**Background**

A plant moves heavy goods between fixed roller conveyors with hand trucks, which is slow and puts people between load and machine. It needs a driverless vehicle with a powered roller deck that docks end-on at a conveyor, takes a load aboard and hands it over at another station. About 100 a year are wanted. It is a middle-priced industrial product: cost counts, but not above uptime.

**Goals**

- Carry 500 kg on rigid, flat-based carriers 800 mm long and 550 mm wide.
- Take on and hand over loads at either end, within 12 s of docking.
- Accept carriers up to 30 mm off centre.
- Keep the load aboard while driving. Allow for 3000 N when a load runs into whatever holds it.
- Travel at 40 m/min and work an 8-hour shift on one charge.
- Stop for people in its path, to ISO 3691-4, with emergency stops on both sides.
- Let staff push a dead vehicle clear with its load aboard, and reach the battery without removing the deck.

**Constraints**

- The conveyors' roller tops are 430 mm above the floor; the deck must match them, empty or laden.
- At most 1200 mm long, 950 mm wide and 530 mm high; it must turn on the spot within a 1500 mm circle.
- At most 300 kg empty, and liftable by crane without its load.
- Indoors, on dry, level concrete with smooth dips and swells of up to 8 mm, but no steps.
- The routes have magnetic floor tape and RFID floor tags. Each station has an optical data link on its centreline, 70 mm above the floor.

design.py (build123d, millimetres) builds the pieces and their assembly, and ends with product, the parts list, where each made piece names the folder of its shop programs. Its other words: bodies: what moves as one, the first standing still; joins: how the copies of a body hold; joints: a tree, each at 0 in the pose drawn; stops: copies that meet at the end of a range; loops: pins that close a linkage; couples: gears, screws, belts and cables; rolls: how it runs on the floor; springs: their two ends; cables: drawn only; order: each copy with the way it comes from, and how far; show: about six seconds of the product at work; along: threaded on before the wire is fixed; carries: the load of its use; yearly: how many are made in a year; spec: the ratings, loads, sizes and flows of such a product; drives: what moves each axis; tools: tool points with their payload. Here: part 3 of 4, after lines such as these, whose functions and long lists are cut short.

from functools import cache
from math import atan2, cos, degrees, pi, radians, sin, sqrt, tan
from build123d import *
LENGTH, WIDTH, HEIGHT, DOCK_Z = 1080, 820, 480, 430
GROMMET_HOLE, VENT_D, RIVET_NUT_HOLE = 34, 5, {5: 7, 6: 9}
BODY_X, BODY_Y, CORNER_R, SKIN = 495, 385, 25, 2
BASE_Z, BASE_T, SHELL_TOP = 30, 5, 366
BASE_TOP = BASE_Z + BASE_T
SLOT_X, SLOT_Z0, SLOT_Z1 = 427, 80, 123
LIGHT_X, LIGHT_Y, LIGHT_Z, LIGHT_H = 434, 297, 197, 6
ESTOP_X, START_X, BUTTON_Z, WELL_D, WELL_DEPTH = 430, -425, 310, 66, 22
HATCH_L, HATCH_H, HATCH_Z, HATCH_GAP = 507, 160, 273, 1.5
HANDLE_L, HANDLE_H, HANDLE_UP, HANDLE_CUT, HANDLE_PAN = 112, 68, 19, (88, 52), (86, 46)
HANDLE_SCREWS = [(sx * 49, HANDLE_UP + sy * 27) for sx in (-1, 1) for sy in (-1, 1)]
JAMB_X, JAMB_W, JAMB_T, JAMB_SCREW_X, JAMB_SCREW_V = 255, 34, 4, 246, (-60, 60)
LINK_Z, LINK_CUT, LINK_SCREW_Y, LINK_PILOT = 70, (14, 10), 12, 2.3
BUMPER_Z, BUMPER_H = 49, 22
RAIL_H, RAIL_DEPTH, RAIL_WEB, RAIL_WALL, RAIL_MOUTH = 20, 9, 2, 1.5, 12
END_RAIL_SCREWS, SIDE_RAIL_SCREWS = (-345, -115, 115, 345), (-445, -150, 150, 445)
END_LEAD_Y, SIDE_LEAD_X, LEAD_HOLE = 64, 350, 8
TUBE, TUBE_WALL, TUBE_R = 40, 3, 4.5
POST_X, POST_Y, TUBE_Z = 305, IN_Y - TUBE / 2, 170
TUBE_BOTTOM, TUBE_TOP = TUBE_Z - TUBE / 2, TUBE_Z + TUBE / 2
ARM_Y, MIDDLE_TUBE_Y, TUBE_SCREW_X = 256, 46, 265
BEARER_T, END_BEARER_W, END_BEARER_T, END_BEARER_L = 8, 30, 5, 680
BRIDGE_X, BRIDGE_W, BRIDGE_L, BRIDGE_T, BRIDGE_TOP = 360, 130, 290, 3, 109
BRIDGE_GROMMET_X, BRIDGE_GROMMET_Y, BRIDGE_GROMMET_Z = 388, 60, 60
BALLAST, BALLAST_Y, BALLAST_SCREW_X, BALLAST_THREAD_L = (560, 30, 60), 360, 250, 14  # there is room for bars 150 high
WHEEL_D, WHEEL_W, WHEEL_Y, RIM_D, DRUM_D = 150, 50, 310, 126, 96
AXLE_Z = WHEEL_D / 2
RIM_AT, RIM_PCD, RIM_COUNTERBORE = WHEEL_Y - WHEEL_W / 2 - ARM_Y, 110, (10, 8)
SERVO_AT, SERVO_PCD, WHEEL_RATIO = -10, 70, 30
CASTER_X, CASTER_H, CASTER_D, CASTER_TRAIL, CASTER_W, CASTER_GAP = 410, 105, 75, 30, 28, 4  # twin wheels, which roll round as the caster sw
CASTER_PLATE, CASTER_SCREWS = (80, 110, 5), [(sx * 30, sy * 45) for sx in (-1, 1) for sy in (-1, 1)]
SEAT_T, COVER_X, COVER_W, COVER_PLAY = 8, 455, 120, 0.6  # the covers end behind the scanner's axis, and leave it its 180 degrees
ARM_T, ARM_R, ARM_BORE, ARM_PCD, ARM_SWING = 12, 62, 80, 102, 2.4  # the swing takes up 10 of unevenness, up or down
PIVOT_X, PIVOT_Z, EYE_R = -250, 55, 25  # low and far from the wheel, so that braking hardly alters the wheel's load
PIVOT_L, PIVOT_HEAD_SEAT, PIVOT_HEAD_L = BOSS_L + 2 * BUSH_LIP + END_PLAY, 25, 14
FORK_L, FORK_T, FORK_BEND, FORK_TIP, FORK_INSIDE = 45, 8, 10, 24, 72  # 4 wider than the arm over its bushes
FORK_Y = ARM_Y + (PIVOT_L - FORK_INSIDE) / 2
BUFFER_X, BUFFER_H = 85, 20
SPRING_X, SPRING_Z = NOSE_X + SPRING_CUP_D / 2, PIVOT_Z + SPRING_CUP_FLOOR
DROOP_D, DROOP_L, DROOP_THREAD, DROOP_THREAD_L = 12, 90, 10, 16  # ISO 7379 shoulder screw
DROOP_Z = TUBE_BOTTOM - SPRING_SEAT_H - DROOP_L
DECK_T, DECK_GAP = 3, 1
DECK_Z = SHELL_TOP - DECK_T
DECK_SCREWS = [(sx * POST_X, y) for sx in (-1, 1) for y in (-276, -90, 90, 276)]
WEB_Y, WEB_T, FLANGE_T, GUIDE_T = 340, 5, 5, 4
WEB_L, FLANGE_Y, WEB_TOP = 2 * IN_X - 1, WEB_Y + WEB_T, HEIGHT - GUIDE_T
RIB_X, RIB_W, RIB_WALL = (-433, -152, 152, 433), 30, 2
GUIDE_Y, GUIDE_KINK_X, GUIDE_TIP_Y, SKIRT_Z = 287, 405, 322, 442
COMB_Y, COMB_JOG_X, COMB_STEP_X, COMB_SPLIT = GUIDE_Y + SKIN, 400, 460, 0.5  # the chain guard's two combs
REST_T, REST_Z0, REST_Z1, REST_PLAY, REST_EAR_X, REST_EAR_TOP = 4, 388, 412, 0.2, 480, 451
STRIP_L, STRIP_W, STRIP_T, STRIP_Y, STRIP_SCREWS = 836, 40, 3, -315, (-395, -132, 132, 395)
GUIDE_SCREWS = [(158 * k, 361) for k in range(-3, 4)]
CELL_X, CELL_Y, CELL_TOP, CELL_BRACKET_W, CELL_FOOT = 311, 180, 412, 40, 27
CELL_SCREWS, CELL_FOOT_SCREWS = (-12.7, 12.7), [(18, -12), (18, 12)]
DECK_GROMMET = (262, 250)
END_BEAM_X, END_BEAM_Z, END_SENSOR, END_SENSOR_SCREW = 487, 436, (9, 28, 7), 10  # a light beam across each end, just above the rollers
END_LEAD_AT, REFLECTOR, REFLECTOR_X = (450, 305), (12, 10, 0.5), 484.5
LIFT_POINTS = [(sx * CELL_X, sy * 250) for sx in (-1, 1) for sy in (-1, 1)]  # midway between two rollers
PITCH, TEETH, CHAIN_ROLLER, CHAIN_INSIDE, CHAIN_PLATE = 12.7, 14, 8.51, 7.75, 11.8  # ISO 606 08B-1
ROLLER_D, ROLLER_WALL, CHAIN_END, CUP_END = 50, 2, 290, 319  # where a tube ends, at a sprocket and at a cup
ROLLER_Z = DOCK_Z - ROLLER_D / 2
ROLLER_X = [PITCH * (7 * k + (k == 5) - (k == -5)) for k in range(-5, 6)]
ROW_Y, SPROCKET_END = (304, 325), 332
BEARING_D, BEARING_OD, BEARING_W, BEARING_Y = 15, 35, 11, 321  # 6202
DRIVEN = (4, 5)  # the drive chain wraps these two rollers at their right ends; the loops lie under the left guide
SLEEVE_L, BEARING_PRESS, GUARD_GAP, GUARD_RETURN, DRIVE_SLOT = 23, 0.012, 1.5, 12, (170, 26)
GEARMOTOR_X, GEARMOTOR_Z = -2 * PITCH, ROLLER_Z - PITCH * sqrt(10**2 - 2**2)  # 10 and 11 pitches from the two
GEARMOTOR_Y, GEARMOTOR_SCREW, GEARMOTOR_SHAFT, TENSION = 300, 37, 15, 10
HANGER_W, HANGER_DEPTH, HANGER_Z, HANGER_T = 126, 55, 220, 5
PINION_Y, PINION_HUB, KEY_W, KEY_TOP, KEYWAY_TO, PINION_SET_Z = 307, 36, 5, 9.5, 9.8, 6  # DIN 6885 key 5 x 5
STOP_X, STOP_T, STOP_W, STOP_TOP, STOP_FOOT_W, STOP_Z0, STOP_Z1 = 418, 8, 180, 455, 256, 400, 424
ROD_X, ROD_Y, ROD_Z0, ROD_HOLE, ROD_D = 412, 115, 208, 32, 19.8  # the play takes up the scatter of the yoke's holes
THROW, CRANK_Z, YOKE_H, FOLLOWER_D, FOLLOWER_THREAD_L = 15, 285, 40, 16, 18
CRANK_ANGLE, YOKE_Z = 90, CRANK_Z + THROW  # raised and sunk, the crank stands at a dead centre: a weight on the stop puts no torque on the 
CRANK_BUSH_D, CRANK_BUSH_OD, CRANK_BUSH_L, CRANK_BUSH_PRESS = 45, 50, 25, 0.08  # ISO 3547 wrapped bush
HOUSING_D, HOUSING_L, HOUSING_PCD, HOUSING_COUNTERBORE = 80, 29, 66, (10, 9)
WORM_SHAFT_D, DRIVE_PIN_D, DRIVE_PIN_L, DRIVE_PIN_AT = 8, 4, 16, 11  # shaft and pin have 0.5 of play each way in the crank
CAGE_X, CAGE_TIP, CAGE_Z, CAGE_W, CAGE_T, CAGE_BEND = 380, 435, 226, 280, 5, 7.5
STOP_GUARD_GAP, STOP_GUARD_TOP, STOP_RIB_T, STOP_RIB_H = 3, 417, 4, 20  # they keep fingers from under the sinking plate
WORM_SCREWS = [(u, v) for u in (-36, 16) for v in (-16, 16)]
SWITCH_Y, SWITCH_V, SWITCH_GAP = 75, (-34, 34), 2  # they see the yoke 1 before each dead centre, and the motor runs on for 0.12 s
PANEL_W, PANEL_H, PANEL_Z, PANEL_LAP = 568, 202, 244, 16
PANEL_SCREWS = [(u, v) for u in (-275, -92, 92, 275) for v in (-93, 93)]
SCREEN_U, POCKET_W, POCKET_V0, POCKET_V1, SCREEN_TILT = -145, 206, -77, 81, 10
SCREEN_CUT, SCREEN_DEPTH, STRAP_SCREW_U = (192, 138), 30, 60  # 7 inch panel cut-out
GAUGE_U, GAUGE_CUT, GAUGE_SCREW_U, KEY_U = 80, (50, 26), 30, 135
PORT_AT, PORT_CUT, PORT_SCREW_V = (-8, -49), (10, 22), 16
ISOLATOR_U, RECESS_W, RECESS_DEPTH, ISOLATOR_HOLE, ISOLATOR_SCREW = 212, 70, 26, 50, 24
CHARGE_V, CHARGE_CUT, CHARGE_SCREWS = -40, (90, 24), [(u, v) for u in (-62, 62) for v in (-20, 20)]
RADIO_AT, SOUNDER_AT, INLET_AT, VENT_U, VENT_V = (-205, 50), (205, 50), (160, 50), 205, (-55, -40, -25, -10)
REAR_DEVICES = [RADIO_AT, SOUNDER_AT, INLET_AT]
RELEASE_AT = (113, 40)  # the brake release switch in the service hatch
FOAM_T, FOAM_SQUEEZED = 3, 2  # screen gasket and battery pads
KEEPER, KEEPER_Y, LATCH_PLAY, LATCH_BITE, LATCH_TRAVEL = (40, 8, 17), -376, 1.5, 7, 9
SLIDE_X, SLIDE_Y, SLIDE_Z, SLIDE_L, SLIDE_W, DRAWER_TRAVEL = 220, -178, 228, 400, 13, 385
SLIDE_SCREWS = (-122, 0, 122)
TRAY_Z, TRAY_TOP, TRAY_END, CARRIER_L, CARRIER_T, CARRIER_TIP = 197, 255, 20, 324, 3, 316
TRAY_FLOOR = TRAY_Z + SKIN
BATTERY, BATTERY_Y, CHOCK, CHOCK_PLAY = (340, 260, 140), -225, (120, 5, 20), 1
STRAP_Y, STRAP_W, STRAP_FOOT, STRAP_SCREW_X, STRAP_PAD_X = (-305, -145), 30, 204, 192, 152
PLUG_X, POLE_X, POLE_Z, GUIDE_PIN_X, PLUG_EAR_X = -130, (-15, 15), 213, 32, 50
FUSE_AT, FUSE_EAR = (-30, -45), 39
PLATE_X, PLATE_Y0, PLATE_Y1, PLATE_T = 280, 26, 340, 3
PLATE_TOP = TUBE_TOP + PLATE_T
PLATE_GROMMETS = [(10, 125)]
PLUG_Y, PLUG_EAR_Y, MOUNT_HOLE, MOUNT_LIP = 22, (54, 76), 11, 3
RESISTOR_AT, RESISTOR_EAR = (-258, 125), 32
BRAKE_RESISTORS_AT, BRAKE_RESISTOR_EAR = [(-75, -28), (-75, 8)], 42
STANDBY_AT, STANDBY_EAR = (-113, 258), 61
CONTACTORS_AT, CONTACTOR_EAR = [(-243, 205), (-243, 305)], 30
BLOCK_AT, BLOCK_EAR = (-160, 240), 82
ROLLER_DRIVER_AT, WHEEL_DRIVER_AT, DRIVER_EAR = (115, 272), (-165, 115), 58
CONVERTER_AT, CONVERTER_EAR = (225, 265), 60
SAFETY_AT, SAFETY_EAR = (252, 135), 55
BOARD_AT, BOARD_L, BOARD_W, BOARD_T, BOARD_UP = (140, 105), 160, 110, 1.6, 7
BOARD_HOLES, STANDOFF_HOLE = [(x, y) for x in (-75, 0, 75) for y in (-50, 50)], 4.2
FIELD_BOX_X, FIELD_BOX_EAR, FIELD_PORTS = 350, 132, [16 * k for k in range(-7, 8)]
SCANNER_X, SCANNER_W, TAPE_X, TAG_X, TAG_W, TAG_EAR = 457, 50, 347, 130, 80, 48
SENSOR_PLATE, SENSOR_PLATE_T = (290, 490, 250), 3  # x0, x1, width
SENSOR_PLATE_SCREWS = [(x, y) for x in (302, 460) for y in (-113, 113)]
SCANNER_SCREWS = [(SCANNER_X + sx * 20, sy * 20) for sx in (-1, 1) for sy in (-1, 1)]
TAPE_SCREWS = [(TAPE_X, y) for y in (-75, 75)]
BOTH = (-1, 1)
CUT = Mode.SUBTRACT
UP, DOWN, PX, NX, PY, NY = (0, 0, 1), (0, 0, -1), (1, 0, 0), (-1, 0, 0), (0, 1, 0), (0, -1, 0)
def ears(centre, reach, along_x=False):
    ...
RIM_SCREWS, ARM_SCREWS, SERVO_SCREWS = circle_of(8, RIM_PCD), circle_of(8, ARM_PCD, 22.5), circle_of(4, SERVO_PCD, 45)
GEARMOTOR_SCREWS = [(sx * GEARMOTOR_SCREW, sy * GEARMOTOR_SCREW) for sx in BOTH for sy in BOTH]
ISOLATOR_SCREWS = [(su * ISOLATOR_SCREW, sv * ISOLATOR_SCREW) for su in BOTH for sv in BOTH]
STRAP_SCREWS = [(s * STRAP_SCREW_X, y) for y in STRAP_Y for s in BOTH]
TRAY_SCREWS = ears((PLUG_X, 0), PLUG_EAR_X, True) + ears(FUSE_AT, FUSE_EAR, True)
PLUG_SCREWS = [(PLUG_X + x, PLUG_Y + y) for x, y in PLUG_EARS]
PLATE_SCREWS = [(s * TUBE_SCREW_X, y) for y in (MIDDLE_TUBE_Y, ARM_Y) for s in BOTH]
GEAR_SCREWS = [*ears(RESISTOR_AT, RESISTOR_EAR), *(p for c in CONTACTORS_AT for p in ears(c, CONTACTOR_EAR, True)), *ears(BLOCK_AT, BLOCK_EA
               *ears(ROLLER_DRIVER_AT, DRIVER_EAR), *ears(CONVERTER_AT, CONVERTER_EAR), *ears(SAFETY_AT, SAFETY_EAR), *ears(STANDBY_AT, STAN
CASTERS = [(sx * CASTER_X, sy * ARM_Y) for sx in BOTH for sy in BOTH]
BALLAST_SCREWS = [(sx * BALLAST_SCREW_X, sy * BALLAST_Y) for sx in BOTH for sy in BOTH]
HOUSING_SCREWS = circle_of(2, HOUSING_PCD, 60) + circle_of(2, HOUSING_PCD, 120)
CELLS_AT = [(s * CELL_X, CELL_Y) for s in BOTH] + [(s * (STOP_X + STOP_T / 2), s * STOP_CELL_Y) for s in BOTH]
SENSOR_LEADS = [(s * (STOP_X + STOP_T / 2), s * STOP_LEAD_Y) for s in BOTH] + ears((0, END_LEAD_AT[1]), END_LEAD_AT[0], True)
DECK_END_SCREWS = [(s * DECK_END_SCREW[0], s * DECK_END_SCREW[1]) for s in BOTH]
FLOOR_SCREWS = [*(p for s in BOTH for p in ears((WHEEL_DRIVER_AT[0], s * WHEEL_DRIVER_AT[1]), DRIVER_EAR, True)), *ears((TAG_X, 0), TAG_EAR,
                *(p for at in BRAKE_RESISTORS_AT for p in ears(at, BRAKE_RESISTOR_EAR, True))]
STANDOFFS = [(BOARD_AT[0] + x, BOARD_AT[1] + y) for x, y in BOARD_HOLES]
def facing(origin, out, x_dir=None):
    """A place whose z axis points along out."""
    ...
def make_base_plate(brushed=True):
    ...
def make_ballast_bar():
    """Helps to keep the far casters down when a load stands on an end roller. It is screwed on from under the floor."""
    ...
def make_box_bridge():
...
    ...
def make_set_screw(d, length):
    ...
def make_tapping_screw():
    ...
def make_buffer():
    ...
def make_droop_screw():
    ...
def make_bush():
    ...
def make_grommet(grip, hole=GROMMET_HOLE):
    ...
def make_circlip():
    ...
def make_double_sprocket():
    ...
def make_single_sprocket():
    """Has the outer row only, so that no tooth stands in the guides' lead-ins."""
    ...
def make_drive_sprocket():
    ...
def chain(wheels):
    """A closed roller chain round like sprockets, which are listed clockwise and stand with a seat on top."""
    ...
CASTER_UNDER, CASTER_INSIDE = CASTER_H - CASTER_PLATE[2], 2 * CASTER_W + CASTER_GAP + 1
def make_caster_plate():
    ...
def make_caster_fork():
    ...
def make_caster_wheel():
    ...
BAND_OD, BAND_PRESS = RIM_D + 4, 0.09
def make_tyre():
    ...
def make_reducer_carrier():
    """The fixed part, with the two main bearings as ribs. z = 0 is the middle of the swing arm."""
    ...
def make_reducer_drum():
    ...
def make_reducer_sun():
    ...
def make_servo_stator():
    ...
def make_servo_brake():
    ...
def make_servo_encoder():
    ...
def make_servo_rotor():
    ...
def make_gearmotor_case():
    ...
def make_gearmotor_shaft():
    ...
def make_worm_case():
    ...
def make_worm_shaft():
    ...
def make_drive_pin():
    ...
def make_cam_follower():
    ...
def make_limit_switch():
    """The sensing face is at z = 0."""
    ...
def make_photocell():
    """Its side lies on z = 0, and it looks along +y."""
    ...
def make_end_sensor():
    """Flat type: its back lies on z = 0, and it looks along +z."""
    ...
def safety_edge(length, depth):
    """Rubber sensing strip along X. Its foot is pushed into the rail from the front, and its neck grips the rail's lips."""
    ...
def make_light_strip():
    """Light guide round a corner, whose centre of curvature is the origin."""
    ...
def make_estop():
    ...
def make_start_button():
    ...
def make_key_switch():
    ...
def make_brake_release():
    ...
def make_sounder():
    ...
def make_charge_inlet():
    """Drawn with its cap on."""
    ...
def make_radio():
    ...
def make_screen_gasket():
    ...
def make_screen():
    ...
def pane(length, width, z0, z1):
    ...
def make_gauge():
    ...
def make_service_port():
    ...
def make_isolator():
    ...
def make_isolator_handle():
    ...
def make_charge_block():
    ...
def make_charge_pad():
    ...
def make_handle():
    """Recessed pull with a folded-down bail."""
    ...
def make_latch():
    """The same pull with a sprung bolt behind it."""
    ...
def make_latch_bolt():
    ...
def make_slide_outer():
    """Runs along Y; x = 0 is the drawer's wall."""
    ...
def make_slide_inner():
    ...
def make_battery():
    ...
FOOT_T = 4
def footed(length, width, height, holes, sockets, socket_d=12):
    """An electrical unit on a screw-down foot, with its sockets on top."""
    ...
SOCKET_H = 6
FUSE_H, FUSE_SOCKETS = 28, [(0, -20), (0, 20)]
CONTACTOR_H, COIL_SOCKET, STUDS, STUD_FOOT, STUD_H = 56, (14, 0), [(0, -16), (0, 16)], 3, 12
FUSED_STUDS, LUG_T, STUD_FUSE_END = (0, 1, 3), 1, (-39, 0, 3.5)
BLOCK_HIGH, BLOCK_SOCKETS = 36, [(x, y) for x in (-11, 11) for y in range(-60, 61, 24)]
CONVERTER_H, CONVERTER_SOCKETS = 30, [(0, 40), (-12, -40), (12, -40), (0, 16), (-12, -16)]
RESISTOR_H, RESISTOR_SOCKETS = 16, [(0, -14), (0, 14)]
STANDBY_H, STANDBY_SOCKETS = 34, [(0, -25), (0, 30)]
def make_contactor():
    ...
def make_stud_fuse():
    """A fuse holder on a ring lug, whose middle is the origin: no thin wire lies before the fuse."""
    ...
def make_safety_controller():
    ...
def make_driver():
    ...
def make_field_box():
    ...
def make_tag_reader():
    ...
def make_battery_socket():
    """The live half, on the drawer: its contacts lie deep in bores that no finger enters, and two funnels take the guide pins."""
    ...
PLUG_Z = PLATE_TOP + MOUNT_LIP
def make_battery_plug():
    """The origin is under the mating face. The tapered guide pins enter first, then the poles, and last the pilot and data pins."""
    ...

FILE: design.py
def make_float_mount():
    """A soft grommet on a steel sleeve, which lets the plug give way by 1.5."""
    neck, rim, top = MOUNT_HOLE / 2, MOUNT_HOLE / 2 + 1, 2 * MOUNT_LIP + FOOT_T
    return revolved((2.1, 0), (rim, 0), (rim, MOUNT_LIP), (neck, MOUNT_LIP), (neck, top - MOUNT_LIP), (rim, top - MOUNT_LIP), (rim, top), (2.1, top))


SCANNER_BASE_H, SCANNER_H, SCANNER_SOCKET_Z, TAPE_H = 61, 90, 36, 18


def make_scanner_base():
    with BuildPart() as base:
        slab(SCANNER_W, SCANNER_W, 0, SCANNER_BASE_H, radius=4)
        pegs(3, 0, 8, [(x - SCANNER_X, y) for x, y in SCANNER_SCREWS], mode=CUT)
        pegs(10, SCANNER_W / 2, SCANNER_W / 2 + SOCKET_H, [(0, SCANNER_SOCKET_Z)], Plane.XZ)
    return base.part


def make_scanner_hood():
    return revolved((0, SCANNER_BASE_H), (21, SCANNER_BASE_H), (24, SCANNER_H - 5), (24, SCANNER_H - 1), (23, SCANNER_H), (0, SCANNER_H))


def make_tape_sensor():
    with BuildPart() as sensor:
        slab(30, 180, 0, TAPE_H, radius=2)
        pegs(4, 0, 8, [(0, y) for _, y in TAPE_SCREWS], mode=CUT)
        pegs(10, TAPE_H, TAPE_H + SOCKET_H)
    return sensor.part


def make_optical_link():
    with BuildPart() as link:
        slab(32, 16, 0, 3, radius=3)
        slab(LINK_CUT[0] - 0.6, LINK_CUT[1] - 0.6, -10, 0)
        pegs(3.2, 0, 3, ears((0, 0), LINK_SCREW_Y, True), mode=CUT)
        pegs(5, 2, 3, ears((0, 0), 3.5, True), mode=CUT)
    return link.part


# ---------------------------------------------------------------- places

TURNS = [Rot(0, 0, 180), Rot(0, 0, 0)]  # front and rear end, or left and right side
END_FACE, SIDE_FACE = facing((BODY_X, 0, 0), PX, PY), facing((0, BODY_Y, 0), PY, NX)
FRONT, REAR = (turn * END_FACE * Pos(0, PANEL_Z) for turn in TURNS)
ON_FRONT, ON_REAR = FRONT * Pos(0, 0, SKIN), REAR * Pos(0, 0, SKIN)
SCREEN_SEAT = FRONT * Pos(SCREEN_U, 0) * SCREEN_PLANE.location
SCREEN = SCREEN_SEAT * Pos(0, 0, FOAM_SQUEEZED)
RECESS = FRONT * Pos(ISOLATOR_U, 0, -RECESS_DEPTH)
HATCHES = [turn * SIDE_FACE * Pos(0, HATCH_Z) for turn in TURNS]
PULLS = [hatch * Pos(0, HANDLE_UP) for hatch in HATCHES]
RELEASE = HATCHES[1] * Pos(*RELEASE_AT)
WELLS = [turn * SIDE_FACE * Pos(-ESTOP_X, BUTTON_Z, -SKIN - WELL_DEPTH) for turn in TURNS]
STARTS = [turn * SIDE_FACE * Pos(-START_X, BUTTON_Z) for turn in TURNS]
END_RAILS, SIDE_RAILS = ([turn * face * Pos(0, BUMPER_Z) for turn in TURNS] for face in (END_FACE, SIDE_FACE))
LINKS = [turn * END_FACE * Pos(0, LINK_Z) for turn in TURNS]
LIGHTS = [turn * flip * Pos(BODY_X - CORNER_R, BODY_Y - CORNER_R) for turn in TURNS for flip in (Pos(0, 0, LIGHT_Z) * Rot(180, 0, 0), Pos(0, 0, LIGHT_Z))]
HUBS = [facing((0, s * ARM_Y, AXLE_Z), (0, s, 0), (-s, 0, 0)) for s in BOTH]
SERVOS = [hub * Pos(0, 0, SERVO_AT) for hub in HUBS]
ARMS = [Pos(0, s * ARM_Y, 0) for s in BOTH]
ARM_PIVOTS = [(PIVOT_X, s * ARM_Y, PIVOT_Z) for s in BOTH]
PIVOTS = [facing(at, (0, s, 0)) for at, s in zip(ARM_PIVOTS, BOTH)]
SPRINGS = [arm * Pos(SPRING_X, 0) for arm in ARMS]
ROLLERS = [facing((x, 0, ROLLER_Z), PY, NX) for x in ROLLER_X]
ROLLER_ENDS = [roller * flip for roller in ROLLERS for flip in (Rot(0, 180, 0), Rot(0, 0, 0))]
GEARMOTOR = facing((GEARMOTOR_X, GEARMOTOR_Y, GEARMOTOR_Z), PY, NX)
PINION = GEARMOTOR * Pos(0, 0, PINION_Y - GEARMOTOR_Y)
WORMS = [turn * facing((CAGE_X, 0, CRANK_Z), PX, PY) for turn in TURNS]
CRANKS = [worm * Pos(0, 0, CRANK_X - CAGE_X) * Rot(0, 0, CRANK_ANGLE) for worm in WORMS]
SWITCHES = [worm * Pos(SWITCH_Y, v, STOP_X - SWITCH_GAP - CAGE_X) for worm in WORMS for v in SWITCH_V]
ROD_GUIDES = [turn * Pos(ROD_X, s * ROD_Y, z) for turn in TURNS for z in (CAGE_Z + CAGE_T, DECK_Z) for s in BOTH]
CELL_FEET = [Pos(*at, SHELL_TOP) * turn for at, turn in zip(CELLS_AT, 2 * TURNS)]

END_SENSORS = [facing((s * END_BEAM_X, WEB_Y - REST_T, END_BEAM_Z), NY, PX) for s in BOTH]
CELLS = [foot * facing((-5.5, 0, CELL_TOP - SHELL_TOP - 12), PX, PY) for foot in CELL_FEET]
SLIDES = [Pos(s * SLIDE_X, SLIDE_Y, SLIDE_Z) * Rot(0, 90 - 90 * s, 0) for s in BOTH]
FIELD_BOXES = [turn * Pos(FIELD_BOX_X, 0, BRIDGE_TOP) for turn in TURNS]
SCANNERS, TAPES = ([turn * Pos(x, 0, BASE_Z) for turn in TURNS] for x in (SCANNER_X, TAPE_X))
DRIVERS = [*(Pos(WHEEL_DRIVER_AT[0], s * WHEEL_DRIVER_AT[1], BASE_TOP) * turn for s, turn in zip(BOTH, TURNS)), Pos(*ROLLER_DRIVER_AT, PLATE_TOP) * Rot(0, 0, 90)]
RESISTOR, POWER_BLOCK, CONVERTER, SAFETY, STANDBY = (Pos(*at, PLATE_TOP) for at in (RESISTOR_AT, BLOCK_AT, CONVERTER_AT, SAFETY_AT, STANDBY_AT))
BRAKE_RESISTORS = [Pos(*at, BASE_TOP) for at in BRAKE_RESISTORS_AT]
CONTACTORS = [Pos(*at, PLATE_TOP) for at in CONTACTORS_AT]
STUD_SEATS = [contactor * Pos(*at, CONTACTOR_H + STUD_FOOT) for contactor in CONTACTORS for at in STUDS]
BOARD = Pos(*BOARD_AT, PLATE_TOP + BOARD_UP)
PACK, FUSE, SOCKET = Pos(0, BATTERY_Y, TRAY_FLOOR), Pos(*FUSE_AT, TRAY_FLOOR) * Rot(0, 0, 90), Pos(PLUG_X, 0, TRAY_FLOOR)
PLUG, TAG = Pos(PLUG_X, PLUG_Y, PLUG_Z), Pos(TAG_X, 0, BASE_TOP)
PLAIN = [k for k in range(len(ROLLER_X)) if k not in DRIVEN]
PLAIN_ROLLERS, DRIVEN_ROLLERS = ([ROLLERS[k] for k in kind] for kind in (PLAIN, DRIVEN))
SHORT_LOOPS = [k for k in range(1, len(ROLLER_X) - 2) if k != DRIVEN[0]]  # each by the first of its two rollers
LONG_LOOPS = [0, len(ROLLER_X) - 2]


def row(frames, points, z=0, flip=False):
    """Places of like fasteners at points of each frame's plane z, head up or, flipped, head down."""
    return [frame * Pos(*p, z) * Rot(180 * flip, 0, 0) for frame in (frames if isinstance(frames, list) else [frames]) for p in points]


def put(piece, places):
    return [piece.moved(place) for place in places]


def chain_place(k):
    """The rows alternate, with both end loops in the outer one."""
    y = ROW_Y[1] if k == DRIVEN[0] else -ROW_Y[(k + (k < DRIVEN[0])) % 2]
    return Plane.XZ.offset(-y).location * Pos(ROLLER_X[k], ROLLER_Z)


ORIGIN, CENTRE = Pos(0, 0, 0), [(0, 0)]

if __name__ == "__main__":
    assembly = Compound(children=[
        Pos(0, 0, BASE_Z) * make_base_plate(),  # Base plate-1
        *put(make_box_bridge(), row(TURNS, [(BRIDGE_X, 0)], BASE_TOP)),  # Box bridge
        *put(make_slot_floor(), row(TURNS, [(SLOT_X, 0)], SLOT_Z0)),  # Slot floor
        *put(make_slot_hood(), row(TURNS, [(SLOT_X, 0)], SLOT_Z0)),  # Slot hood
        *put(make_post(), [t * Pos(POST_X, s * POST_Y, BASE_TOP + POST_L / 2) * Rot(0, 90, 0) for t in TURNS for s in BOTH]),  # Post
        *put(make_cross_tube(), [Pos(s * POST_X, 0, TUBE_Z) * Rot(0, 0, 90) for s in BOTH]),  # Cross tube
        *put(make_long_tube(), [Pos(0, y, TUBE_Z) for y in (-ARM_Y, ARM_Y, MIDDLE_TUBE_Y)]),  # Long tube
        *put(make_arm_fork(), [Pos(PIVOT_X, s * FORK_Y, PIVOT_Z) * t for s, t in zip(BOTH, TURNS)]),  # Arm fork
        *put(make_spring_seat(), row(SPRINGS, CENTRE, TUBE_BOTTOM, True)),  # Spring seat
        *put(make_caster_arm(), [facing((s * (POST_X + TUBE / 2), t * ARM_Y, TUBE_Z), (s, 0, 0), PY) for s in BOTH for t in BOTH]),  # Caster arm
        *put(make_caster_leg(), row(ORIGIN, CASTERS, CASTER_H + SEAT_T)),  # Caster leg
        *put(make_caster_cover(), row(TURNS, ears((SLOT_X, 0), ARM_Y), SLOT_Z0)),  # Caster cover
        *put(make_slide_carrier(), [Pos(s * (SLIDE_X + SLIDE_W), SLIDE_Y, TUBE_TOP) * t for s, t in zip(BOTH, TURNS)]),  # Slide carrier
        *put(make_deck_bearer(), row(TURNS, [(POST_X, 0)], DECK_Z - BEARER_T)),  # Deck bearer
        *put(make_lifting_boss(), row(ORIGIN, LIFT_POINTS, DECK_Z)),  # Lifting boss
        *put(make_end_bearer(), row(TURNS, [(END_BEARER_X, 0)], DECK_Z - END_BEARER_T)),  # End bearer
        *put(make_half_shell(), TURNS),  # Half shell
        *put(make_button_well(), WELLS),  # Button well
        *put(make_well_floor(), row(WELLS, CENTRE, -SKIN)),  # Well floor
        *put(make_jamb(), [h * t * Pos(JAMB_X, 0, -SKIN - JAMB_T) for h in HATCHES for t in TURNS]),  # Jamb
        *put(make_clinch_nut(4), row(SIDE_RAILS, [(x, 0) for x in SIDE_RAIL_SCREWS], -SKIN, True)),  # Side rail nut
        *put(make_clinch_nut(4), row(END_RAILS, [(y, 0) for y in END_RAIL_SCREWS], -SKIN, True)),  # End rail nut
        *put(make_clinch_nut(4), row(REAR, PANEL_SCREWS, -SKIN, True)),  # Rear panel nut
        *put(make_grommet(BRIDGE_T), [t * facing((BRIDGE_X + BRIDGE_W / 2 - BRIDGE_T, s * BRIDGE_GROMMET_Y, BRIDGE_GROMMET_Z), NX) for t in TURNS for s in BOTH]),  # Leg grommet
        *put(make_grommet(BRIDGE_T), row(TURNS, ears((BRIDGE_GROMMET_X, 0), BRIDGE_GROMMET_Y), BRIDGE_TOP)),  # Bridge grommet
        *put(make_caster_plate(), row(ORIGIN, CASTERS)),  # Caster plate
        *put(make_caster_fork(), row(ORIGIN, CASTERS)),  # Caster fork
        *put(make_caster_wheel(), [facing((x + CASTER_TRAIL, y + s * (CASTER_W + CASTER_GAP) / 2, CASTER_D / 2), PY) for x, y in CASTERS for s in BOTH]),  # Caster wheel
        *put(make_screw("cap", 8, 16), row(row(ORIGIN, CASTERS), CASTER_SCREWS, CASTER_UNDER, True)),  # Caster screw
        *put(make_caster_seat(), row(ORIGIN, CASTERS, CASTER_H)),  # Caster seat
        *put(make_swing_arm(), [a * facing((0, 0, AXLE_Z), NY, PX) for a in ARMS]),  # Swing arm
        *put(make_spring_cup(), row(SPRINGS, CENTRE, PIVOT_Z)),  # Spring cup
        *put(make_wheel_spring(), row(SPRINGS, CENTRE, SPRING_Z)),  # Wheel spring
        *put(make_pivot_boss(), PIVOTS),  # Pivot boss
        *put(make_bush(), [p * flip * Pos(0, 0, BOSS_END) for p in PIVOTS for flip in (Rot(180, 0, 0), Rot(0, 0, 0))]),  # Pivot bush
        *put(make_pivot_sleeve(), PIVOTS),  # Pivot sleeve
        *put(make_screw("cap", 12, 110), row(PIVOTS, CENTRE, -PIVOT_L / 2 - PIVOT_HEAD_L, True)),  # Pivot screw
        *put(make_lock_nut(), row(PIVOTS, CENTRE, PIVOT_L / 2 + FORK_T)),  # Pivot nut
        *put(ring(6, RIVET_NUT_HOLE[6], 14), row(ARMS, [(BUFFER_X, 0)], TUBE_BOTTOM)),  # Buffer nut
        *put(make_buffer(), row(ARMS, [(BUFFER_X, 0)], TUBE_BOTTOM, True)),  # Buffer
        *put(make_droop_screw(), row(SPRINGS, CENTRE, DROOP_Z, True)),  # Droop screw
        *put(ring(13, 24, 2.5), row(SPRINGS, CENTRE, DROOP_Z)),  # Droop washer
        *put(make_reducer_carrier(), HUBS),  # Reducer carrier
        *put(make_reducer_drum(), HUBS),  # Reducer drum
        *put(make_reducer_sun(), HUBS),  # Reducer sun
        *put(make_screw("cap", 8, 20), row(HUBS, ARM_SCREWS, -ARM_T / 2, True)),  # Reducer screw
        *put(make_servo_stator(), SERVOS),  # Servo stator
        *put(make_servo_rotor(), SERVOS),  # Servo rotor
        *put(make_servo_brake(), SERVOS),  # Servo brake
        *put(make_servo_encoder(), SERVOS),  # Servo encoder
        *put(make_screw("cap", 5, 16), row(SERVOS, SERVO_SCREWS, -8, True)),  # Servo screw
        *put(make_adapter_ring(), row(HUBS, CENTRE, RIM_AT)),  # Adapter ring
        *put(ring(RIM_D - BAND_PRESS, BAND_OD, WHEEL_W), row(HUBS, CENTRE, RIM_AT)),  # Tyre band
        *put(make_tyre(), row(HUBS, CENTRE, RIM_AT)),  # Tyre
        *put(make_screw("cap", 5, 50), row(HUBS, RIM_SCREWS, RIM_AT + WHEEL_W - RIM_COUNTERBORE[1])),  # Wheel screw
        *put(make_sensor_plate(), row(TAPES, CENTRE, -SENSOR_PLATE_T)),  # Sensor plate
        *put(make_scanner_base(), SCANNERS),  # Scanner base
        *put(make_scanner_hood(), SCANNERS),  # Scanner hood
        *put(make_tape_sensor(), TAPES),  # Tape sensor
        *put(make_screw("button", 3, 8), row(TURNS, SCANNER_SCREWS, BASE_Z - SENSOR_PLATE_T, True)),  # Scanner screw
        *put(make_screw("button", 4, 8), row(TURNS, TAPE_SCREWS, BASE_Z - SENSOR_PLATE_T, True)),  # Tape sensor screw
        *put(make_screw("button", 5, 10), row(TURNS, SENSOR_PLATE_SCREWS, BASE_Z - SENSOR_PLATE_T, True)),  # Sensor plate screw
        *put(make_optical_link(), LINKS),  # Optical link
        *put(make_tapping_screw(), row(LINKS, ears((0, 0), LINK_SCREW_Y, True), 3)),  # Link screw
        TAG * make_tag_reader(),  # Tag reader-1
        *put(make_driver(), DRIVERS),  # Servo driver
        *put(footed(70, 28, RESISTOR_H, ears((0, 0), BRAKE_RESISTOR_EAR, True), CENTRE, 8), BRAKE_RESISTORS),  # Braking resistor
        *put(make_screw("cap", 4, 10), row(ORIGIN, FLOOR_SCREWS, BASE_TOP + FOOT_T)),  # Floor screw
        *put(make_ballast_bar(), row(ORIGIN, ears((0, 0), BALLAST_Y), BASE_TOP)),  # Ballast bar
        *put(make_screw("button", 6, 16), row(ORIGIN, BALLAST_SCREWS, BASE_Z, True)),  # Ballast screw
        *put(make_field_box(), FIELD_BOXES),  # Field box
        *put(make_screw("cap", 4, 10), row(FIELD_BOXES, ears((0, 0), FIELD_BOX_EAR), 5)),  # Field box screw
        *put(make_light_strip(), LIGHTS),  # Light strip
        *put(make_estop(), WELLS),  # Emergency stop
        *put(make_start_button(), STARTS),  # Start button
        *put(make_nut(22, 26, 4), row(WELLS + STARTS, CENTRE, -SKIN, True)),  # Button nut
        *put(make_side_rail(), SIDE_RAILS),  # Side rail
        *put(make_end_rail(), END_RAILS),  # End rail
        *put(make_screw("button", 4, 8), row(SIDE_RAILS, [(x, 0) for x in SIDE_RAIL_SCREWS], RAIL_WEB)),  # Side rail screw
        *put(make_screw("button", 4, 8), row(END_RAILS, [(y, 0) for y in END_RAIL_SCREWS], RAIL_WEB)),  # End rail screw
        *put(make_grommet(SKIN + RAIL_WEB, LEAD_HOLE), row(SIDE_RAILS, [(-SIDE_LEAD_X, 0)], RAIL_WEB) + row(END_RAILS, [(END_LEAD_Y, 0)], RAIL_WEB)),  # Lead grommet
        *put(safety_edge(2 * BODY_X, WIDTH / 2 - BODY_Y), SIDE_RAILS),  # Side safety edge
        *put(safety_edge(WIDTH, LENGTH / 2 - BODY_X), END_RAILS),  # End safety edge
        Pos(0, 0, TUBE_TOP) * make_electrical_plate(),  # Electrical plate-1
        *put(make_grommet(PLATE_T), row(ORIGIN, PLATE_GROMMETS, PLATE_TOP)),  # Plate grommet
        *put(ring(3, STANDOFF_HOLE, PLATE_T + BOARD_UP), row(ORIGIN, STANDOFFS, TUBE_TOP)),  # Standoff
        BOARD * make_main_board(),  # Main board-1
        *put(make_screw("button", 3, 6), row(BOARD, BOARD_HOLES, BOARD_T)),  # Board screw
        PLUG * make_battery_plug(),  # Battery plug-1
        *put(make_float_mount(), row(ORIGIN, PLUG_SCREWS, PLATE_TOP)),  # Float mount
        *put(make_screw("cap", 4, 16), row(ORIGIN, PLUG_SCREWS, PLUG_Z + FOOT_T + MOUNT_LIP)),  # Plug screw
        RESISTOR * footed(16, 50, RESISTOR_H, ears((0, 0), RESISTOR_EAR), RESISTOR_SOCKETS, 6),  # Precharge resistor-1
        *put(make_contactor(), CONTACTORS),  # Contactor
        *put(make_stud_fuse(), [STUD_SEATS[k] for k in FUSED_STUDS]),  # Stud fuse
        *put(make_nut(8, 13, 6.8), [seat * Pos(0, 0, LUG_T * (k in FUSED_STUDS)) for k, seat in enumerate(STUD_SEATS)]),  # Stud nut
        POWER_BLOCK * footed(44, 148, BLOCK_HIGH, ears((0, 0), BLOCK_EAR), BLOCK_SOCKETS, 14),  # Distribution block-1
        CONVERTER * footed(50, 104, CONVERTER_H, ears((0, 0), CONVERTER_EAR), CONVERTER_SOCKETS),  # Converter-1
        SAFETY * make_safety_controller(),  # Safety controller-1
        STANDBY * footed(40, 110, STANDBY_H, ears((0, 0), STANDBY_EAR), STANDBY_SOCKETS),  # Standby supply-1
        *put(make_clinch_nut(4), row(ORIGIN, GEAR_SCREWS + PLUG_SCREWS, TUBE_TOP, True)),  # Switchgear nut
        *put(make_screw("cap", 4, 10), row(ORIGIN, GEAR_SCREWS, PLATE_TOP + FOOT_T)),  # Switchgear screw
        *put(ring(5, RIVET_NUT_HOLE[5], 11), row(ORIGIN, PLATE_SCREWS, TUBE_TOP, True)),  # Rivet nut
        *put(make_screw("cap", 5, 12), row(ORIGIN, PLATE_SCREWS, PLATE_TOP)),  # Plate screw
        *put(make_slide_outer(), SLIDES),  # Slide outer
        *put(make_slide_inner(), SLIDES),  # Slide inner
        *put(make_screw("button", 4, 8), [s * facing((SLIDE_W + CARRIER_T, y, 0), PX) for s in SLIDES for y in SLIDE_SCREWS]),  # Slide screw
        Pos(0, 0, TRAY_Z) * make_battery_tray(),  # Battery tray-1
        HATCHES[0] * make_battery_hatch(),  # Battery hatch-1
        HATCHES[1] * make_service_hatch(),  # Service hatch-1
        *put(make_screw("button", 4, 8), [s * facing((-SKIN, y, 0), NX) for s in SLIDES for y in SLIDE_SCREWS]),  # Tray screw
        PULLS[0] * make_latch(),  # Latch-1
        PULLS[0] * make_latch_bolt(),  # Latch bolt-1
        PULLS[1] * make_handle(),  # Handle-1
        RELEASE * make_brake_release(),  # Brake release switch-1
        *put(make_clinch_nut(4), row(HATCHES, HANDLE_SCREWS, -SKIN, True)),  # Handle nut
        *put(make_screw("button", 4, 8), row(HATCHES, HANDLE_SCREWS, 1.5)),  # Handle screw
        *put(make_screw("button", 4, 8), row(HATCHES[1], HATCH_SCREWS)),  # Hatch screw
        *put(make_battery_chock(), row(PACK, ears((0, 0), (BATTERY[1] + CHOCK[1]) / 2 + CHOCK_PLAY))),  # Battery chock
        PACK * make_battery(),  # Battery-1
        *put(make_battery_strap(), [Pos(0, y, TRAY_FLOOR) for y in STRAP_Y]),  # Battery strap
        *put(pane(25, STRAP_W, -FOAM_T, 0), row(ORIGIN, [(s * STRAP_PAD_X, y) for y in STRAP_Y for s in BOTH], TRAY_FLOOR + BATTERY[2] + FOAM_SQUEEZED)),  # Strap pad
        *put(make_clinch_nut(5), row(ORIGIN, STRAP_SCREWS, TRAY_Z, True)),  # Strap nut
        *put(make_screw("cap", 5, 8), row(ORIGIN, STRAP_SCREWS, TRAY_FLOOR + SKIN)),  # Strap screw
        SOCKET * make_battery_socket(),  # Battery socket-1
        FUSE * footed(30, 64, FUSE_H, ears((0, 0), FUSE_EAR), FUSE_SOCKETS, 14),  # Main fuse-1
        *put(make_clinch_nut(4), row(ORIGIN, TRAY_SCREWS, TRAY_Z, True)),  # Socket nut
        *put(make_screw("cap", 4, 10), row(ORIGIN, TRAY_SCREWS, TRAY_FLOOR + FOOT_T)),  # Socket screw
        FRONT * make_control_panel(),  # Control panel-1
        FRONT * Pos(SCREEN_U, 0) * make_screen_pocket(),  # Screen pocket-1
        *put(make_screen_cheek(), [FRONT * Plane.YZ.offset(SCREEN_U + s * (POCKET_W + SKIN) / 2).location for s in BOTH]),  # Screen cheek
        FRONT * Pos(ISOLATOR_U, 0) * make_isolator_pocket(),  # Isolator pocket-1
        *put(make_isolator_cheek(), [FRONT * Plane.YZ.offset(ISOLATOR_U + s * (RECESS_W + SKIN) / 2).location for s in BOTH]),  # Isolator cheek
        *put(make_clinch_nut(4), row(FRONT, PANEL_SCREWS, -SKIN, True)),  # Control panel nut
        *put(make_screw("button", 4, 8), row(ON_FRONT, PANEL_SCREWS)),  # Control panel screw
        SCREEN_SEAT * make_screen_gasket(),  # Screen gasket-1
        SCREEN * make_screen(),  # Touchscreen-1
        SCREEN * pane(154, 86, 4, 4.8),  # Display-1
        SCREEN_SEAT * make_screen_clamp(),  # Screen clamp-1
        *put(make_screw("button", 4, 10), row(SCREEN, ears((0, 0), STRAP_SCREW_U, True), -SCREEN_DEPTH - SKIN, True)),  # Screen screw
        ON_FRONT * Pos(GAUGE_U, 0) * make_gauge(),  # Battery gauge-1
        ON_FRONT * Pos(GAUGE_U, 0) * pane(43, 15, 4.2, 5),  # Gauge window-1
        ON_FRONT * Pos(*PORT_AT) * make_service_port(),  # Service port-1
        *put(make_screw("button", 3, 6), row(FRONT, ears((GAUGE_U, 0), GAUGE_SCREW_U, True) + ears(PORT_AT, PORT_SCREW_V), 0, True)),  # Instrument screw
        ON_FRONT * Pos(KEY_U, 0) * make_key_switch(),  # Key switch-1
        RECESS * make_isolator(),  # Isolator-1
        RECESS * make_isolator_handle(),  # Isolator handle-1
        *put(make_clinch_nut(4), row(RECESS, ISOLATOR_SCREWS, -SKIN, True)),  # Isolator nut
        *put(make_screw("button", 4, 10), row(RECESS, ISOLATOR_SCREWS, 5)),  # Isolator screw
        REAR * make_rear_panel(),  # Rear panel-1
        ON_REAR * Pos(*RADIO_AT) * make_radio(),  # Radio-1
        ON_REAR * Pos(*SOUNDER_AT) * make_sounder(),  # Sounder-1
        ON_REAR * Pos(*INLET_AT) * make_charge_inlet(),  # Charging inlet-1
        *put(make_nut(22, 26, 4), row(FRONT, [(KEY_U, 0)], 0, True) + row(REAR, REAR_DEVICES, 0, True) + row(RELEASE, CENTRE, -SKIN, True)),  # Ring nut
        ON_REAR * Pos(0, CHARGE_V) * make_charge_block(),  # Charging block-1
        *put(make_charge_pad(), row(ON_REAR, ears((0, CHARGE_V), 30, True))),  # Charging pad
        *put(make_screw("button", 4, 10), row(REAR * Pos(0, CHARGE_V), CHARGE_SCREWS, 0, True)),  # Charging screw
        *put(make_screw("button", 4, 8), row(ON_REAR, PANEL_SCREWS)),  # Rear panel screw
        Pos(0, 0, DECK_Z) * make_deck_plate(),  # Deck plate-1
        *put(make_beam_web(), [t * facing((0, WEB_Y, ROLLER_Z), PY, NX) for t in TURNS]),  # Beam web
        *put(make_axle_rest(), [t * facing((0, WEB_Y, ROLLER_Z), PY, NX) for t in TURNS]),  # Axle rest
        *put(make_beam_foot(), row(TURNS, [(0, FLANGE_Y)], SHELL_TOP)),  # Beam foot
        *put(make_beam_cap(), row(TURNS, [(0, FLANGE_Y)], WEB_TOP - FLANGE_T)),  # Beam cap
        *put(make_beam_post(), row(TURNS, [(x, FLANGE_Y + RIB_DEPTH / 2) for x in RIB_X], SHELL_TOP + FLANGE_T)),  # Beam post
        GEARMOTOR * make_motor_hanger(),  # Motor hanger-1
        Pos(DRIVE_X, GUARD_Y) * make_drive_guard(),  # Drive guard-1
        TURNS[0] * make_chain_guard(),  # Chain guard-1
        Pos(0, STRIP_Y, SHELL_TOP) * make_wear_strip(),  # Wear strip-1
        *put(make_screw("countersunk", 3, 8), row(ORIGIN, [(x, STRIP_Y) for x in STRIP_SCREWS], SHELL_TOP + STRIP_T - 0.03)),  # Strip screw
        Pos(0, KEEPER_Y, DECK_Z - KEEPER[2]) * make_latch_keeper(),  # Latch keeper-1
        GEARMOTOR * make_gearmotor_case(),  # Roller gearmotor-1
        GEARMOTOR * make_gearmotor_shaft(),  # Gearmotor shaft-1
        *put(ring(8.4, 16, 1.6), row(GEARMOTOR, GEARMOTOR_SCREWS, HANGER_T)),  # Gearmotor washer
        *put(make_hexagon_bolt(8, 20, 13, 5.3), row(GEARMOTOR, GEARMOTOR_SCREWS, HANGER_T + 1.6)),  # Gearmotor screw
        PINION * make_drive_sprocket(),  # Drive sprocket-1
        PINION * facing((KEY_TOP + 8, 0, PINION_SET_Z), PX) * make_set_screw(5, 8),  # Sprocket set screw-1
        *put(make_stop_cage(), row(TURNS, [(CAGE_X, 0)], CRANK_Z)),  # Stop cage
        *put(make_stop_beam(), [t * facing((CAGE_X - RIB_DEPTH / 2, 0, DECK_Z - RIB_W / 2), PY, UP) for t in TURNS]),  # Stop beam

        *put(make_stop_guard(), [t * Pos(0, 0, SHELL_TOP) * Rot(0, 0, 90) for t in TURNS]),  # Stop guard
        *put(make_stop_rib(), row(TURNS, [(STOP_RIB_X + STOP_RIB_T / 2, 0)], SHELL_TOP)),  # Stop rib
        *put(make_rod_boss(), ROD_GUIDES),  # Rod boss
        *put(make_bush(), ROD_GUIDES),  # Rod bush
        *put(make_worm_case(), WORMS),  # Stop gearmotor
        *put(make_worm_shaft(), [w * Rot(0, 0, CRANK_ANGLE) for w in WORMS]),  # Stop motor shaft
        *put(make_screw("countersunk", 4, 12), row(WORMS, WORM_SCREWS, CAGE_T - 0.02)),  # Stop motor screw
        *put(make_stop_crank(), CRANKS),  # Stop crank
        *put(make_drive_pin(), [w * Rot(0, 0, CRANK_ANGLE) * facing((-DRIVE_PIN_L / 2, 0, DRIVE_PIN_AT), PX) for w in WORMS]),  # Drive pin
        *put(make_crank_housing(), row(WORMS, CENTRE, CAGE_T)),  # Crank housing
        *put(ring(CRANK_BUSH_D, CRANK_BUSH_OD + CRANK_BUSH_PRESS, CRANK_BUSH_L), row(WORMS, CENTRE, CAGE_T + HOUSING_L - CRANK_BUSH_L)),  # Crank bush
        *put(make_screw("cap", 5, 25), row(WORMS, HOUSING_SCREWS, CAGE_T + HOUSING_L - HOUSING_COUNTERBORE[1])),  # Housing screw
        *put(make_cam_follower(), row(CRANKS, [(THROW, 0)], CRANK_L)),  # Cam follower
        *put(make_limit_switch(), SWITCHES),  # Limit switch
        *put(make_nut(12, 18, 6), row(WORMS, [(SWITCH_Y, v) for v in SWITCH_V], 0, True)),  # Switch nut
        *put(make_nut(12, 18, 6), row(WORMS, [(SWITCH_Y, v) for v in SWITCH_V], CAGE_T)),  # Switch lock nut
        *put(make_stop_rod(), row(TURNS, ears((ROD_X, 0), ROD_Y), ROD_Z0)),  # Stop rod
        *put(make_stop_yoke(), [t * facing((STOP_X, 0, YOKE_Z), PX, PY) for t in TURNS]),  # Stop yoke
        *put(make_stop_plate(), [t * facing((STOP_X, 0, STOP_SCREW_Z), PX, PY) for t in TURNS]),  # Stop plate
        *put(make_screw("countersunk", 6, 20), [t * facing((STOP_X + STOP_T - 0.03, s * ROD_Y, YOKE_Z), PX) for t in TURNS for s in BOTH]),  # Rod screw
        *put(make_screw("countersunk", 8, 20), [t * facing((STOP_X + STOP_T - 0.04, s * ROD_Y, STOP_SCREW_Z), PX) for t in TURNS for s in BOTH]),  # Stop screw
        *put(make_photocell_bracket(), CELL_FEET),  # Photocell bracket
        *put(make_photocell(), CELLS),  # Photocell
        *put(make_screw("cap", 3, 14), row(CELLS, [(x, 0) for x in CELL_SCREWS], 11)),  # Photocell screw
        *put(make_screw("button", 3, 6), row(CELL_FEET, CELL_FOOT_SCREWS, DECK_T)),  # Bracket screw
        *put(make_grommet(DECK_T), row(ORIGIN, ears((0, DECK_GROMMET[1]), DECK_GROMMET[0], True), SHELL_TOP)),  # Deck grommet
        *put(make_grommet(DECK_T, LEAD_HOLE), row(ORIGIN, SENSOR_LEADS, SHELL_TOP)),  # Sensor grommet
        *put(make_end_sensor(), END_SENSORS),  # End sensor
        *put(make_screw("button", 3, 10), row(END_SENSORS, ears((0, 0), END_SENSOR_SCREW), END_SENSOR[2])),  # End sensor screw
        *put(pane(*REFLECTOR[:2], 0, REFLECTOR[2]), [facing((s * REFLECTOR_X, SKIN / 2 - CHAIN_END - SLEEVE_L, END_BEAM_Z), PY, NX) for s in BOTH]),  # Reflector
        *put(make_roller_tube(), row(PLAIN_ROLLERS, CENTRE, (CUP_END - CHAIN_END) / 2)),  # Roller tube
        *put(make_driven_tube(), DRIVEN_ROLLERS),  # Driven tube
        *put(make_bearing_cup(), row(PLAIN_ROLLERS, CENTRE, CUP_END)),  # Bearing cup
        *put(make_double_sprocket(), row(ROLLERS[1:-1], CENTRE, -CHAIN_END, True)),  # Double sprocket
        *put(make_single_sprocket(), row([ROLLERS[0], ROLLERS[-1]], CENTRE, -CHAIN_END, True) + row(DRIVEN_ROLLERS, CENTRE, CHAIN_END)),  # Single sprocket
        *put(make_roller_axle(), ROLLERS),  # Roller axle
        *put(make_axle_shim(), row(ROLLER_ENDS, CENTRE, AXLE_END)),  # Axle shim
        *put(ring(BEARING_D, 21.4, BEARING_W), row(ROLLER_ENDS, CENTRE, BEARING_Y)),  # Bearing inner ring
        *put(ring(21.5, BEARING_OD, BEARING_W), row(ROLLER_ENDS, CENTRE, BEARING_Y)),  # Bearing outer ring
        *put(make_circlip(), row(ROLLER_ENDS, CENTRE, CLIP_Y + 0.05)),  # Circlip
        *put(make_screw("cap", 10, 25), row(ROLLER_ENDS, CENTRE, FLANGE_Y)),  # Axle screw
        *put(chain([(0, 0), (7 * PITCH, 0)]), map(chain_place, SHORT_LOOPS)),  # Chain loop
        *put(chain([(0, 0), (8 * PITCH, 0)]), map(chain_place, LONG_LOOPS)),  # End chain loop
        chain_place(DRIVEN[0]) * chain([(0, 0), (7 * PITCH, 0), (GEARMOTOR_X - ROLLER_X[DRIVEN[0]], GEARMOTOR_Z - ROLLER_Z)]),  # Drive chain-1
        *put(make_screw("button", 8, 12), row(ORIGIN, DECK_SCREWS, SHELL_TOP)),  # Deck screw
        *put(make_screw("button", 4, 8), row(ORIGIN, DECK_END_SCREWS, SHELL_TOP)),  # Deck end screw
        *put(make_guide_top(), row(TURNS, [(0, GUIDE_Y)], WEB_TOP)),  # Guide top
        *put(make_guide_skirt(), row(TURNS, [(0, GUIDE_Y)], WEB_TOP)),  # Guide skirt
        TURNS[0] * make_chain_skirt(),  # Chain skirt-1
        Pos(DRIVE_X, GUARD_Y + COMB_SPLIT) * make_guard_lip(),  # Guard lip-1
        *put(make_screw("countersunk", 5, 10), row(TURNS, GUIDE_SCREWS, HEIGHT)),  # Guide screw
    ])


# ---------------------------------------------------------------- the product

YELLOW, GREY, DARK, ZINC, BLACK = "#eeea0c paint", "#d5d7db paint", "#303034 paint", "zinc steel", "black plastic"
S235, S355, DC01, C45, FREE_CUTTING, ALUMINIUM = "mild steel S235", "structural steel S355", "steel DC01", "steel C45", "free-cutting steel 11SMnPb30", "aluminium 6061-T6"
COARSE = {3: 0.5, 4: 0.7, 5: 0.8, 6: 1, 8: 1.25, 10: 1.5, 12: 1.75}
SIDES, ENDS, ROLLER_COUNT = ("left", "right"), ("front", "rear"), len(ROLLER_X)
CORNERS = [f"{end} {side} caster" for end in ENDS for side in SIDES]


def made(material, finish, *names):
    return {name: {"folder": name.lower().replace(" ", "_"), "material": material, "finish": finish} for name in names}


def standard(size, *names, **more):
    return {name: {"bought": size, **more} for name in names}


def bought(what, finish, material, grams, threads=(), **more):
    return {"bought": what, "finish": finish, "material": material, "grams": grams, **({"threads": list(threads)} if threads else {}), **more}


def thread(d, start, end, male=False, pitch=None):
    return {"male": male, "d": d, "pitch": pitch or COARSE[d], "from": list(start), "to": list(end)}


def tapped(d, points, z0, z1):
    return [thread(d, (*p, z0), (*p, z1)) for p in points]


def each(name, count, unit=0):
    """The copies of a piece in one of several like units, of which each has count."""
    return [f"{name}-{unit * count + k + 1}" for k in range(count)]


def one(unit, *names):
    return [f"{name}-{unit + 1}" for name in names]


def joined(how, these, to):
    return [[copy, to, how] for copy in these]


def step(copies, *moves, **more):
    """Puts copies in; the moves lead from their place outward."""
    copies = [copies] if isinstance(copies, str) else copies
    if len(moves) > 1:
        return {"put": copies, "path": [list(m) for m in moves], **more}
    return {"put": copies, **({"from": list(Vector(moves[0]).normalized()), "travel": round(Vector(moves[0]).length, 1)} if moves else {}), **more}


def group(name, steps, *moves):
    return [{"group": name, "steps": steps}, step("@" + name, *moves)]


def along(way, distance):
    return tuple(distance * w for w in way)


def xs(s, distance):
    return (s * distance, 0, 0)


def ys(s, distance):
    return (0, s * distance, 0)


def zs(distance):
    return (0, 0, distance)


def hinge(name, on, moves, at, axis, **more):
    return {"name": name, "type": "hinge", "on": on, "moves": moves, "at": list(at), "axis": list(axis), **more}


BARREL = [thread(22, zs(0), zs(-26), True, 1)]
CASTER = "twin-wheel swivel caster, two 75 x 28 polyurethane wheels, 105 high, 350 kg"
REDUCER = "planetary hub reducer 30:1, two stages, 100 N m peak, sealed"
SERVO = "brushless servo motor 24 V 400 W 3000 rpm 1.27 N m, 60 flange, with 1.5 N m spring brake and 2500-line encoder"
GEARMOTOR_NAME = "brushless gear motor 24 V 200 W 50:1, 90 frame, 20 N m at 60 rpm, with Hall sensors and holding brake"
WORM = "worm gear motor 24 V 30 W, 5 N m at 30 rpm, self-locking, shaft 8 with cross hole"
SLIDE, LATCH = "three-member full-extension ball slide 45 x 400, 60 kg, with hold-in and hold-out detents", "recessed slam latch 112 x 68, with sprung bolt"
SCANNER, HMI, GAUGE = "safety laser scanner 24 V 4 W, 16 switched sets of warning and stop fields", "7 inch touchscreen 24 V 6 W, RS-485", "battery gauge 24 V 0.5 W"
ISOLATOR, CHARGER = "battery isolator switch 48 V 200 A, with detents", "charging contact plate, two poles, 48 V 40 A"
BUSH, TYRE = "flanged sintered bronze bush 20 x 24 x 23", "press-on polyurethane tyre 150 x 50 on a steel band, bore 126"

PIECES = {
    **made(S235, YELLOW, "Base plate", "Box bridge", "Post", "Cross tube", "Long tube", "Arm fork", "Spring seat", "Caster arm", "Caster leg", "Slide carrier", "Deck bearer", "Lifting boss", "End bearer",
           "Button well", "Jamb", "Beam web", "Axle rest", "Beam foot", "Beam cap", "Beam post", "Motor hanger", "Stop beam", "Stop rib", "Rod boss", "Latch keeper", "Battery chock", "Ballast bar"),
    **made(S355, YELLOW, "Caster seat", "Deck plate", "Stop cage", "Stop plate"),
    **made(DC01, YELLOW, "Slot floor", "Slot hood", "Caster cover", "Half shell", "Well floor", "Battery tray", "Battery hatch", "Service hatch", "Rear panel", "Drive guard", "Chain guard", "Stop guard"),
    **made(DC01, DARK, "Control panel", "Screen pocket", "Screen cheek", "Isolator pocket", "Isolator cheek"),
    **made(S235, GREY, "Guide top"), **made(DC01, GREY, "Guide skirt", "Chain skirt", "Guard lip"),
    **made(S355, DARK, "Swing arm", "Spring cup", "Pivot boss"), **made("spring steel", "blackened steel", "Wheel spring"),
    **made(S235, ZINC, "Adapter ring", "Stop yoke", "Photocell bracket"), **made(S355, ZINC, "Roller tube", "Driven tube"),
    **made(DC01, ZINC, "Screen clamp", "Battery strap"),
    **made(FREE_CUTTING, ZINC, "Bearing cup", "Stop crank"),
    **made(C45, ZINC, "Roller axle"), **made(C45, "chrome", "Stop rod", "Pivot sleeve"),
    **made("acetal (POM)", BLACK, "Wear strip"),
    **made("aluminium 6063-T6", "#161616 paint", "Side rail", "End rail"),
    **made("aluminium 5052-H32", "aluminium", "Sensor plate"), **made(ALUMINIUM, "aluminium", "Crank housing"),
    **made("galvanised steel DX51D", ZINC, "Electrical plate", "Axle shim"),
    **made("FR4", "green plastic", "Main board"),
    # Screws in tapped holes, and the set screws, go in with medium threadlocker; only their threads are listed as joins
    **standard("CLINCH M4", "Side rail nut", "End rail nut", "Control panel nut", "Rear panel nut", "Handle nut", "Socket nut", "Isolator nut", "Switchgear nut"), **standard("CLINCH M5", "Strap nut"),
    **standard("ISO4762 M3x14", "Photocell screw"), **standard("ISO4762 M4x10", "Floor screw", "Field box screw", "Switchgear screw", "Socket screw"),
    **standard("ISO4762 M5x25", "Housing screw"), **standard("ISO4762 M4x16", "Plug screw"), **standard("ISO4762 M5x8", "Strap screw"), **standard("ISO4762 M5x12", "Plate screw"),
    **standard("ISO4762 M5x16", "Servo screw"), **standard("ISO4762 M5x50", "Wheel screw"), **standard("ISO4762 M8x16", "Caster screw"), **standard("ISO4762 M8x20", "Reducer screw"),
    **standard("ISO4762 M12x110", "Pivot screw"), **standard("ISO4762 M10x25", "Axle screw", finish=ZINC),
    **standard("ISO4017 M8x20", "Gearmotor screw"),  # a spanner reaches them behind the chain, through the service hatch
    **standard("ISO7380 M3x6", "Board screw", "Instrument screw", "Bracket screw"), **standard("ISO7380 M3x8", "Scanner screw"), **standard("ISO7380 M3x10", "End sensor screw"),
    **standard("ISO7380 M4x8", "Tape sensor screw", "Side rail screw", "End rail screw", "Slide screw", "Tray screw", "Handle screw", "Hatch screw", "Rear panel screw"),
    **standard("ISO7380 M4x8", "Control panel screw", finish="blackened steel"), **standard("ISO7380 M4x10", "Screen screw", "Charging screw"),
    **standard("ISO7380 M4x10", "Isolator screw", finish="blackened steel"), **standard("ISO7380 M5x10", "Sensor plate screw"), **standard("ISO7380 M4x8", "Deck end screw", finish=ZINC),
    **standard("ISO7380 M6x16", "Ballast screw"), **standard("ISO7380 M8x12", "Deck screw"), **standard("ISO10642 M3x8", "Strip screw"), **standard("ISO10642 M5x10", "Guide screw"), **standard("ISO10642 M6x20", "Rod screw"), **standard("ISO10642 M8x20", "Stop screw"),
    **standard("ISO4026 M5x8", "Sprocket set screw"), **standard("ISO10642 M4x12", "Stop motor screw"), **standard("ISO2338 4x16", "Drive pin"), **standard("TAPPING 2.9x9.5", "Link screw"),
    **standard("ISO7040 M12", "Pivot nut"), **standard("ISO4032 M8", "Stud nut"), **standard("ISO7089 M12", "Droop washer"), **standard("ISO4035 M12x1", "Switch nut", "Switch lock nut"), **standard("ISO7089 M8", "Gearmotor washer"),
    **standard("STANDOFF M3x10", "Standoff"), **standard("BEARING 6202", "Bearing inner ring", "Bearing outer ring"),
    "Rivet nut": bought("flush-head rivet nut M5", ZINC, "steel", 2, tapped(5, CENTRE, 0, 11)),
    "Buffer nut": bought("flush-head rivet nut M6", ZINC, "steel", 4, tapped(6, CENTRE, 0, 14)),
    "Sensor grommet": bought("rubber grommet 8, for 3 mm plate", "black rubber", "rubber EPDM", 0.5),
    "Float mount": bought("rubber grommet mount 11 x 10 with steel sleeve, for M4", "black rubber", "rubber NBR", 2),
    "Lead grommet": bought("rubber grommet 8, for 4 mm plate", "black rubber", "rubber EPDM", 0.5),
    "Strap pad": bought("self-adhesive foam pad 25 x 30 x 3", "black rubber", "foam", 0.5),
    "Screen gasket": bought("self-adhesive foam gasket 200 x 146 x 3", "black rubber", "foam", 2),
    "Latch": bought(LATCH, "#b4b4bc steel", "stainless steel 304", 230), "Latch bolt": bought(LATCH, ZINC, "steel", 45),
    "Circlip": bought("circlip DIN 471 15 x 1", "blackened steel", "spring steel", 1, flexible=True),
    "Droop screw": bought("socket shoulder screw ISO 7379 12 x 90, M10", "blackened steel", "alloy steel 42CrMo4", 105, [thread(DROOP_THREAD, zs(-DROOP_L), zs(-DROOP_L - DROOP_THREAD_L), True)]),
    "Buffer": bought("rubber buffer 20 x 20 with stud M6 x 18", "black rubber", "rubber NR", 14, [thread(6, zs(0), zs(-18), True)]),
    **{name: bought(BUSH, "bronze", "sintered bronze", 28) for name in ("Pivot bush", "Rod bush")},
    **{name: bought("rubber grommet 34, for 3 mm plate", "black rubber", "rubber EPDM", 3) for name in ("Leg grommet", "Bridge grommet", "Plate grommet", "Deck grommet")},
    **{name: bought("ring nut M22 x 1", BLACK, "PA6-GF30", 3, [thread(22, zs(0), zs(4), pitch=1)]) for name in ("Button nut", "Ring nut")},
    "Caster plate": bought(CASTER, ZINC, "steel", 590), "Caster fork": bought(CASTER, ZINC, "steel", 480), "Caster wheel": bought(CASTER, "#d9531e plastic", "TPU", 430),
    "Tyre": bought(TYRE, "#d9531e plastic", "TPU", 260), "Tyre band": bought(TYRE, "blackened steel", "steel", 320),
    "Reducer carrier": bought(REDUCER, "blackened steel", "steel", 2300, tapped(8, ARM_SCREWS, ARM_T / 2, 19) + tapped(5, SERVO_SCREWS, SERVO_AT, SERVO_AT + 12)),
    "Reducer drum": bought(REDUCER, "blackened steel", "steel", 1700, tapped(5, RIM_SCREWS, RIM_AT, 20)), "Reducer sun": bought(REDUCER, "steel", "steel", 300),
    "Servo stator": bought(SERVO, DARK, "aluminium", 950), "Servo rotor": bought(SERVO, "steel", "steel", 450),
    "Servo brake": bought(SERVO, "aluminium", "steel", 420), "Servo encoder": bought(SERVO, BLACK, "aluminium", 110),
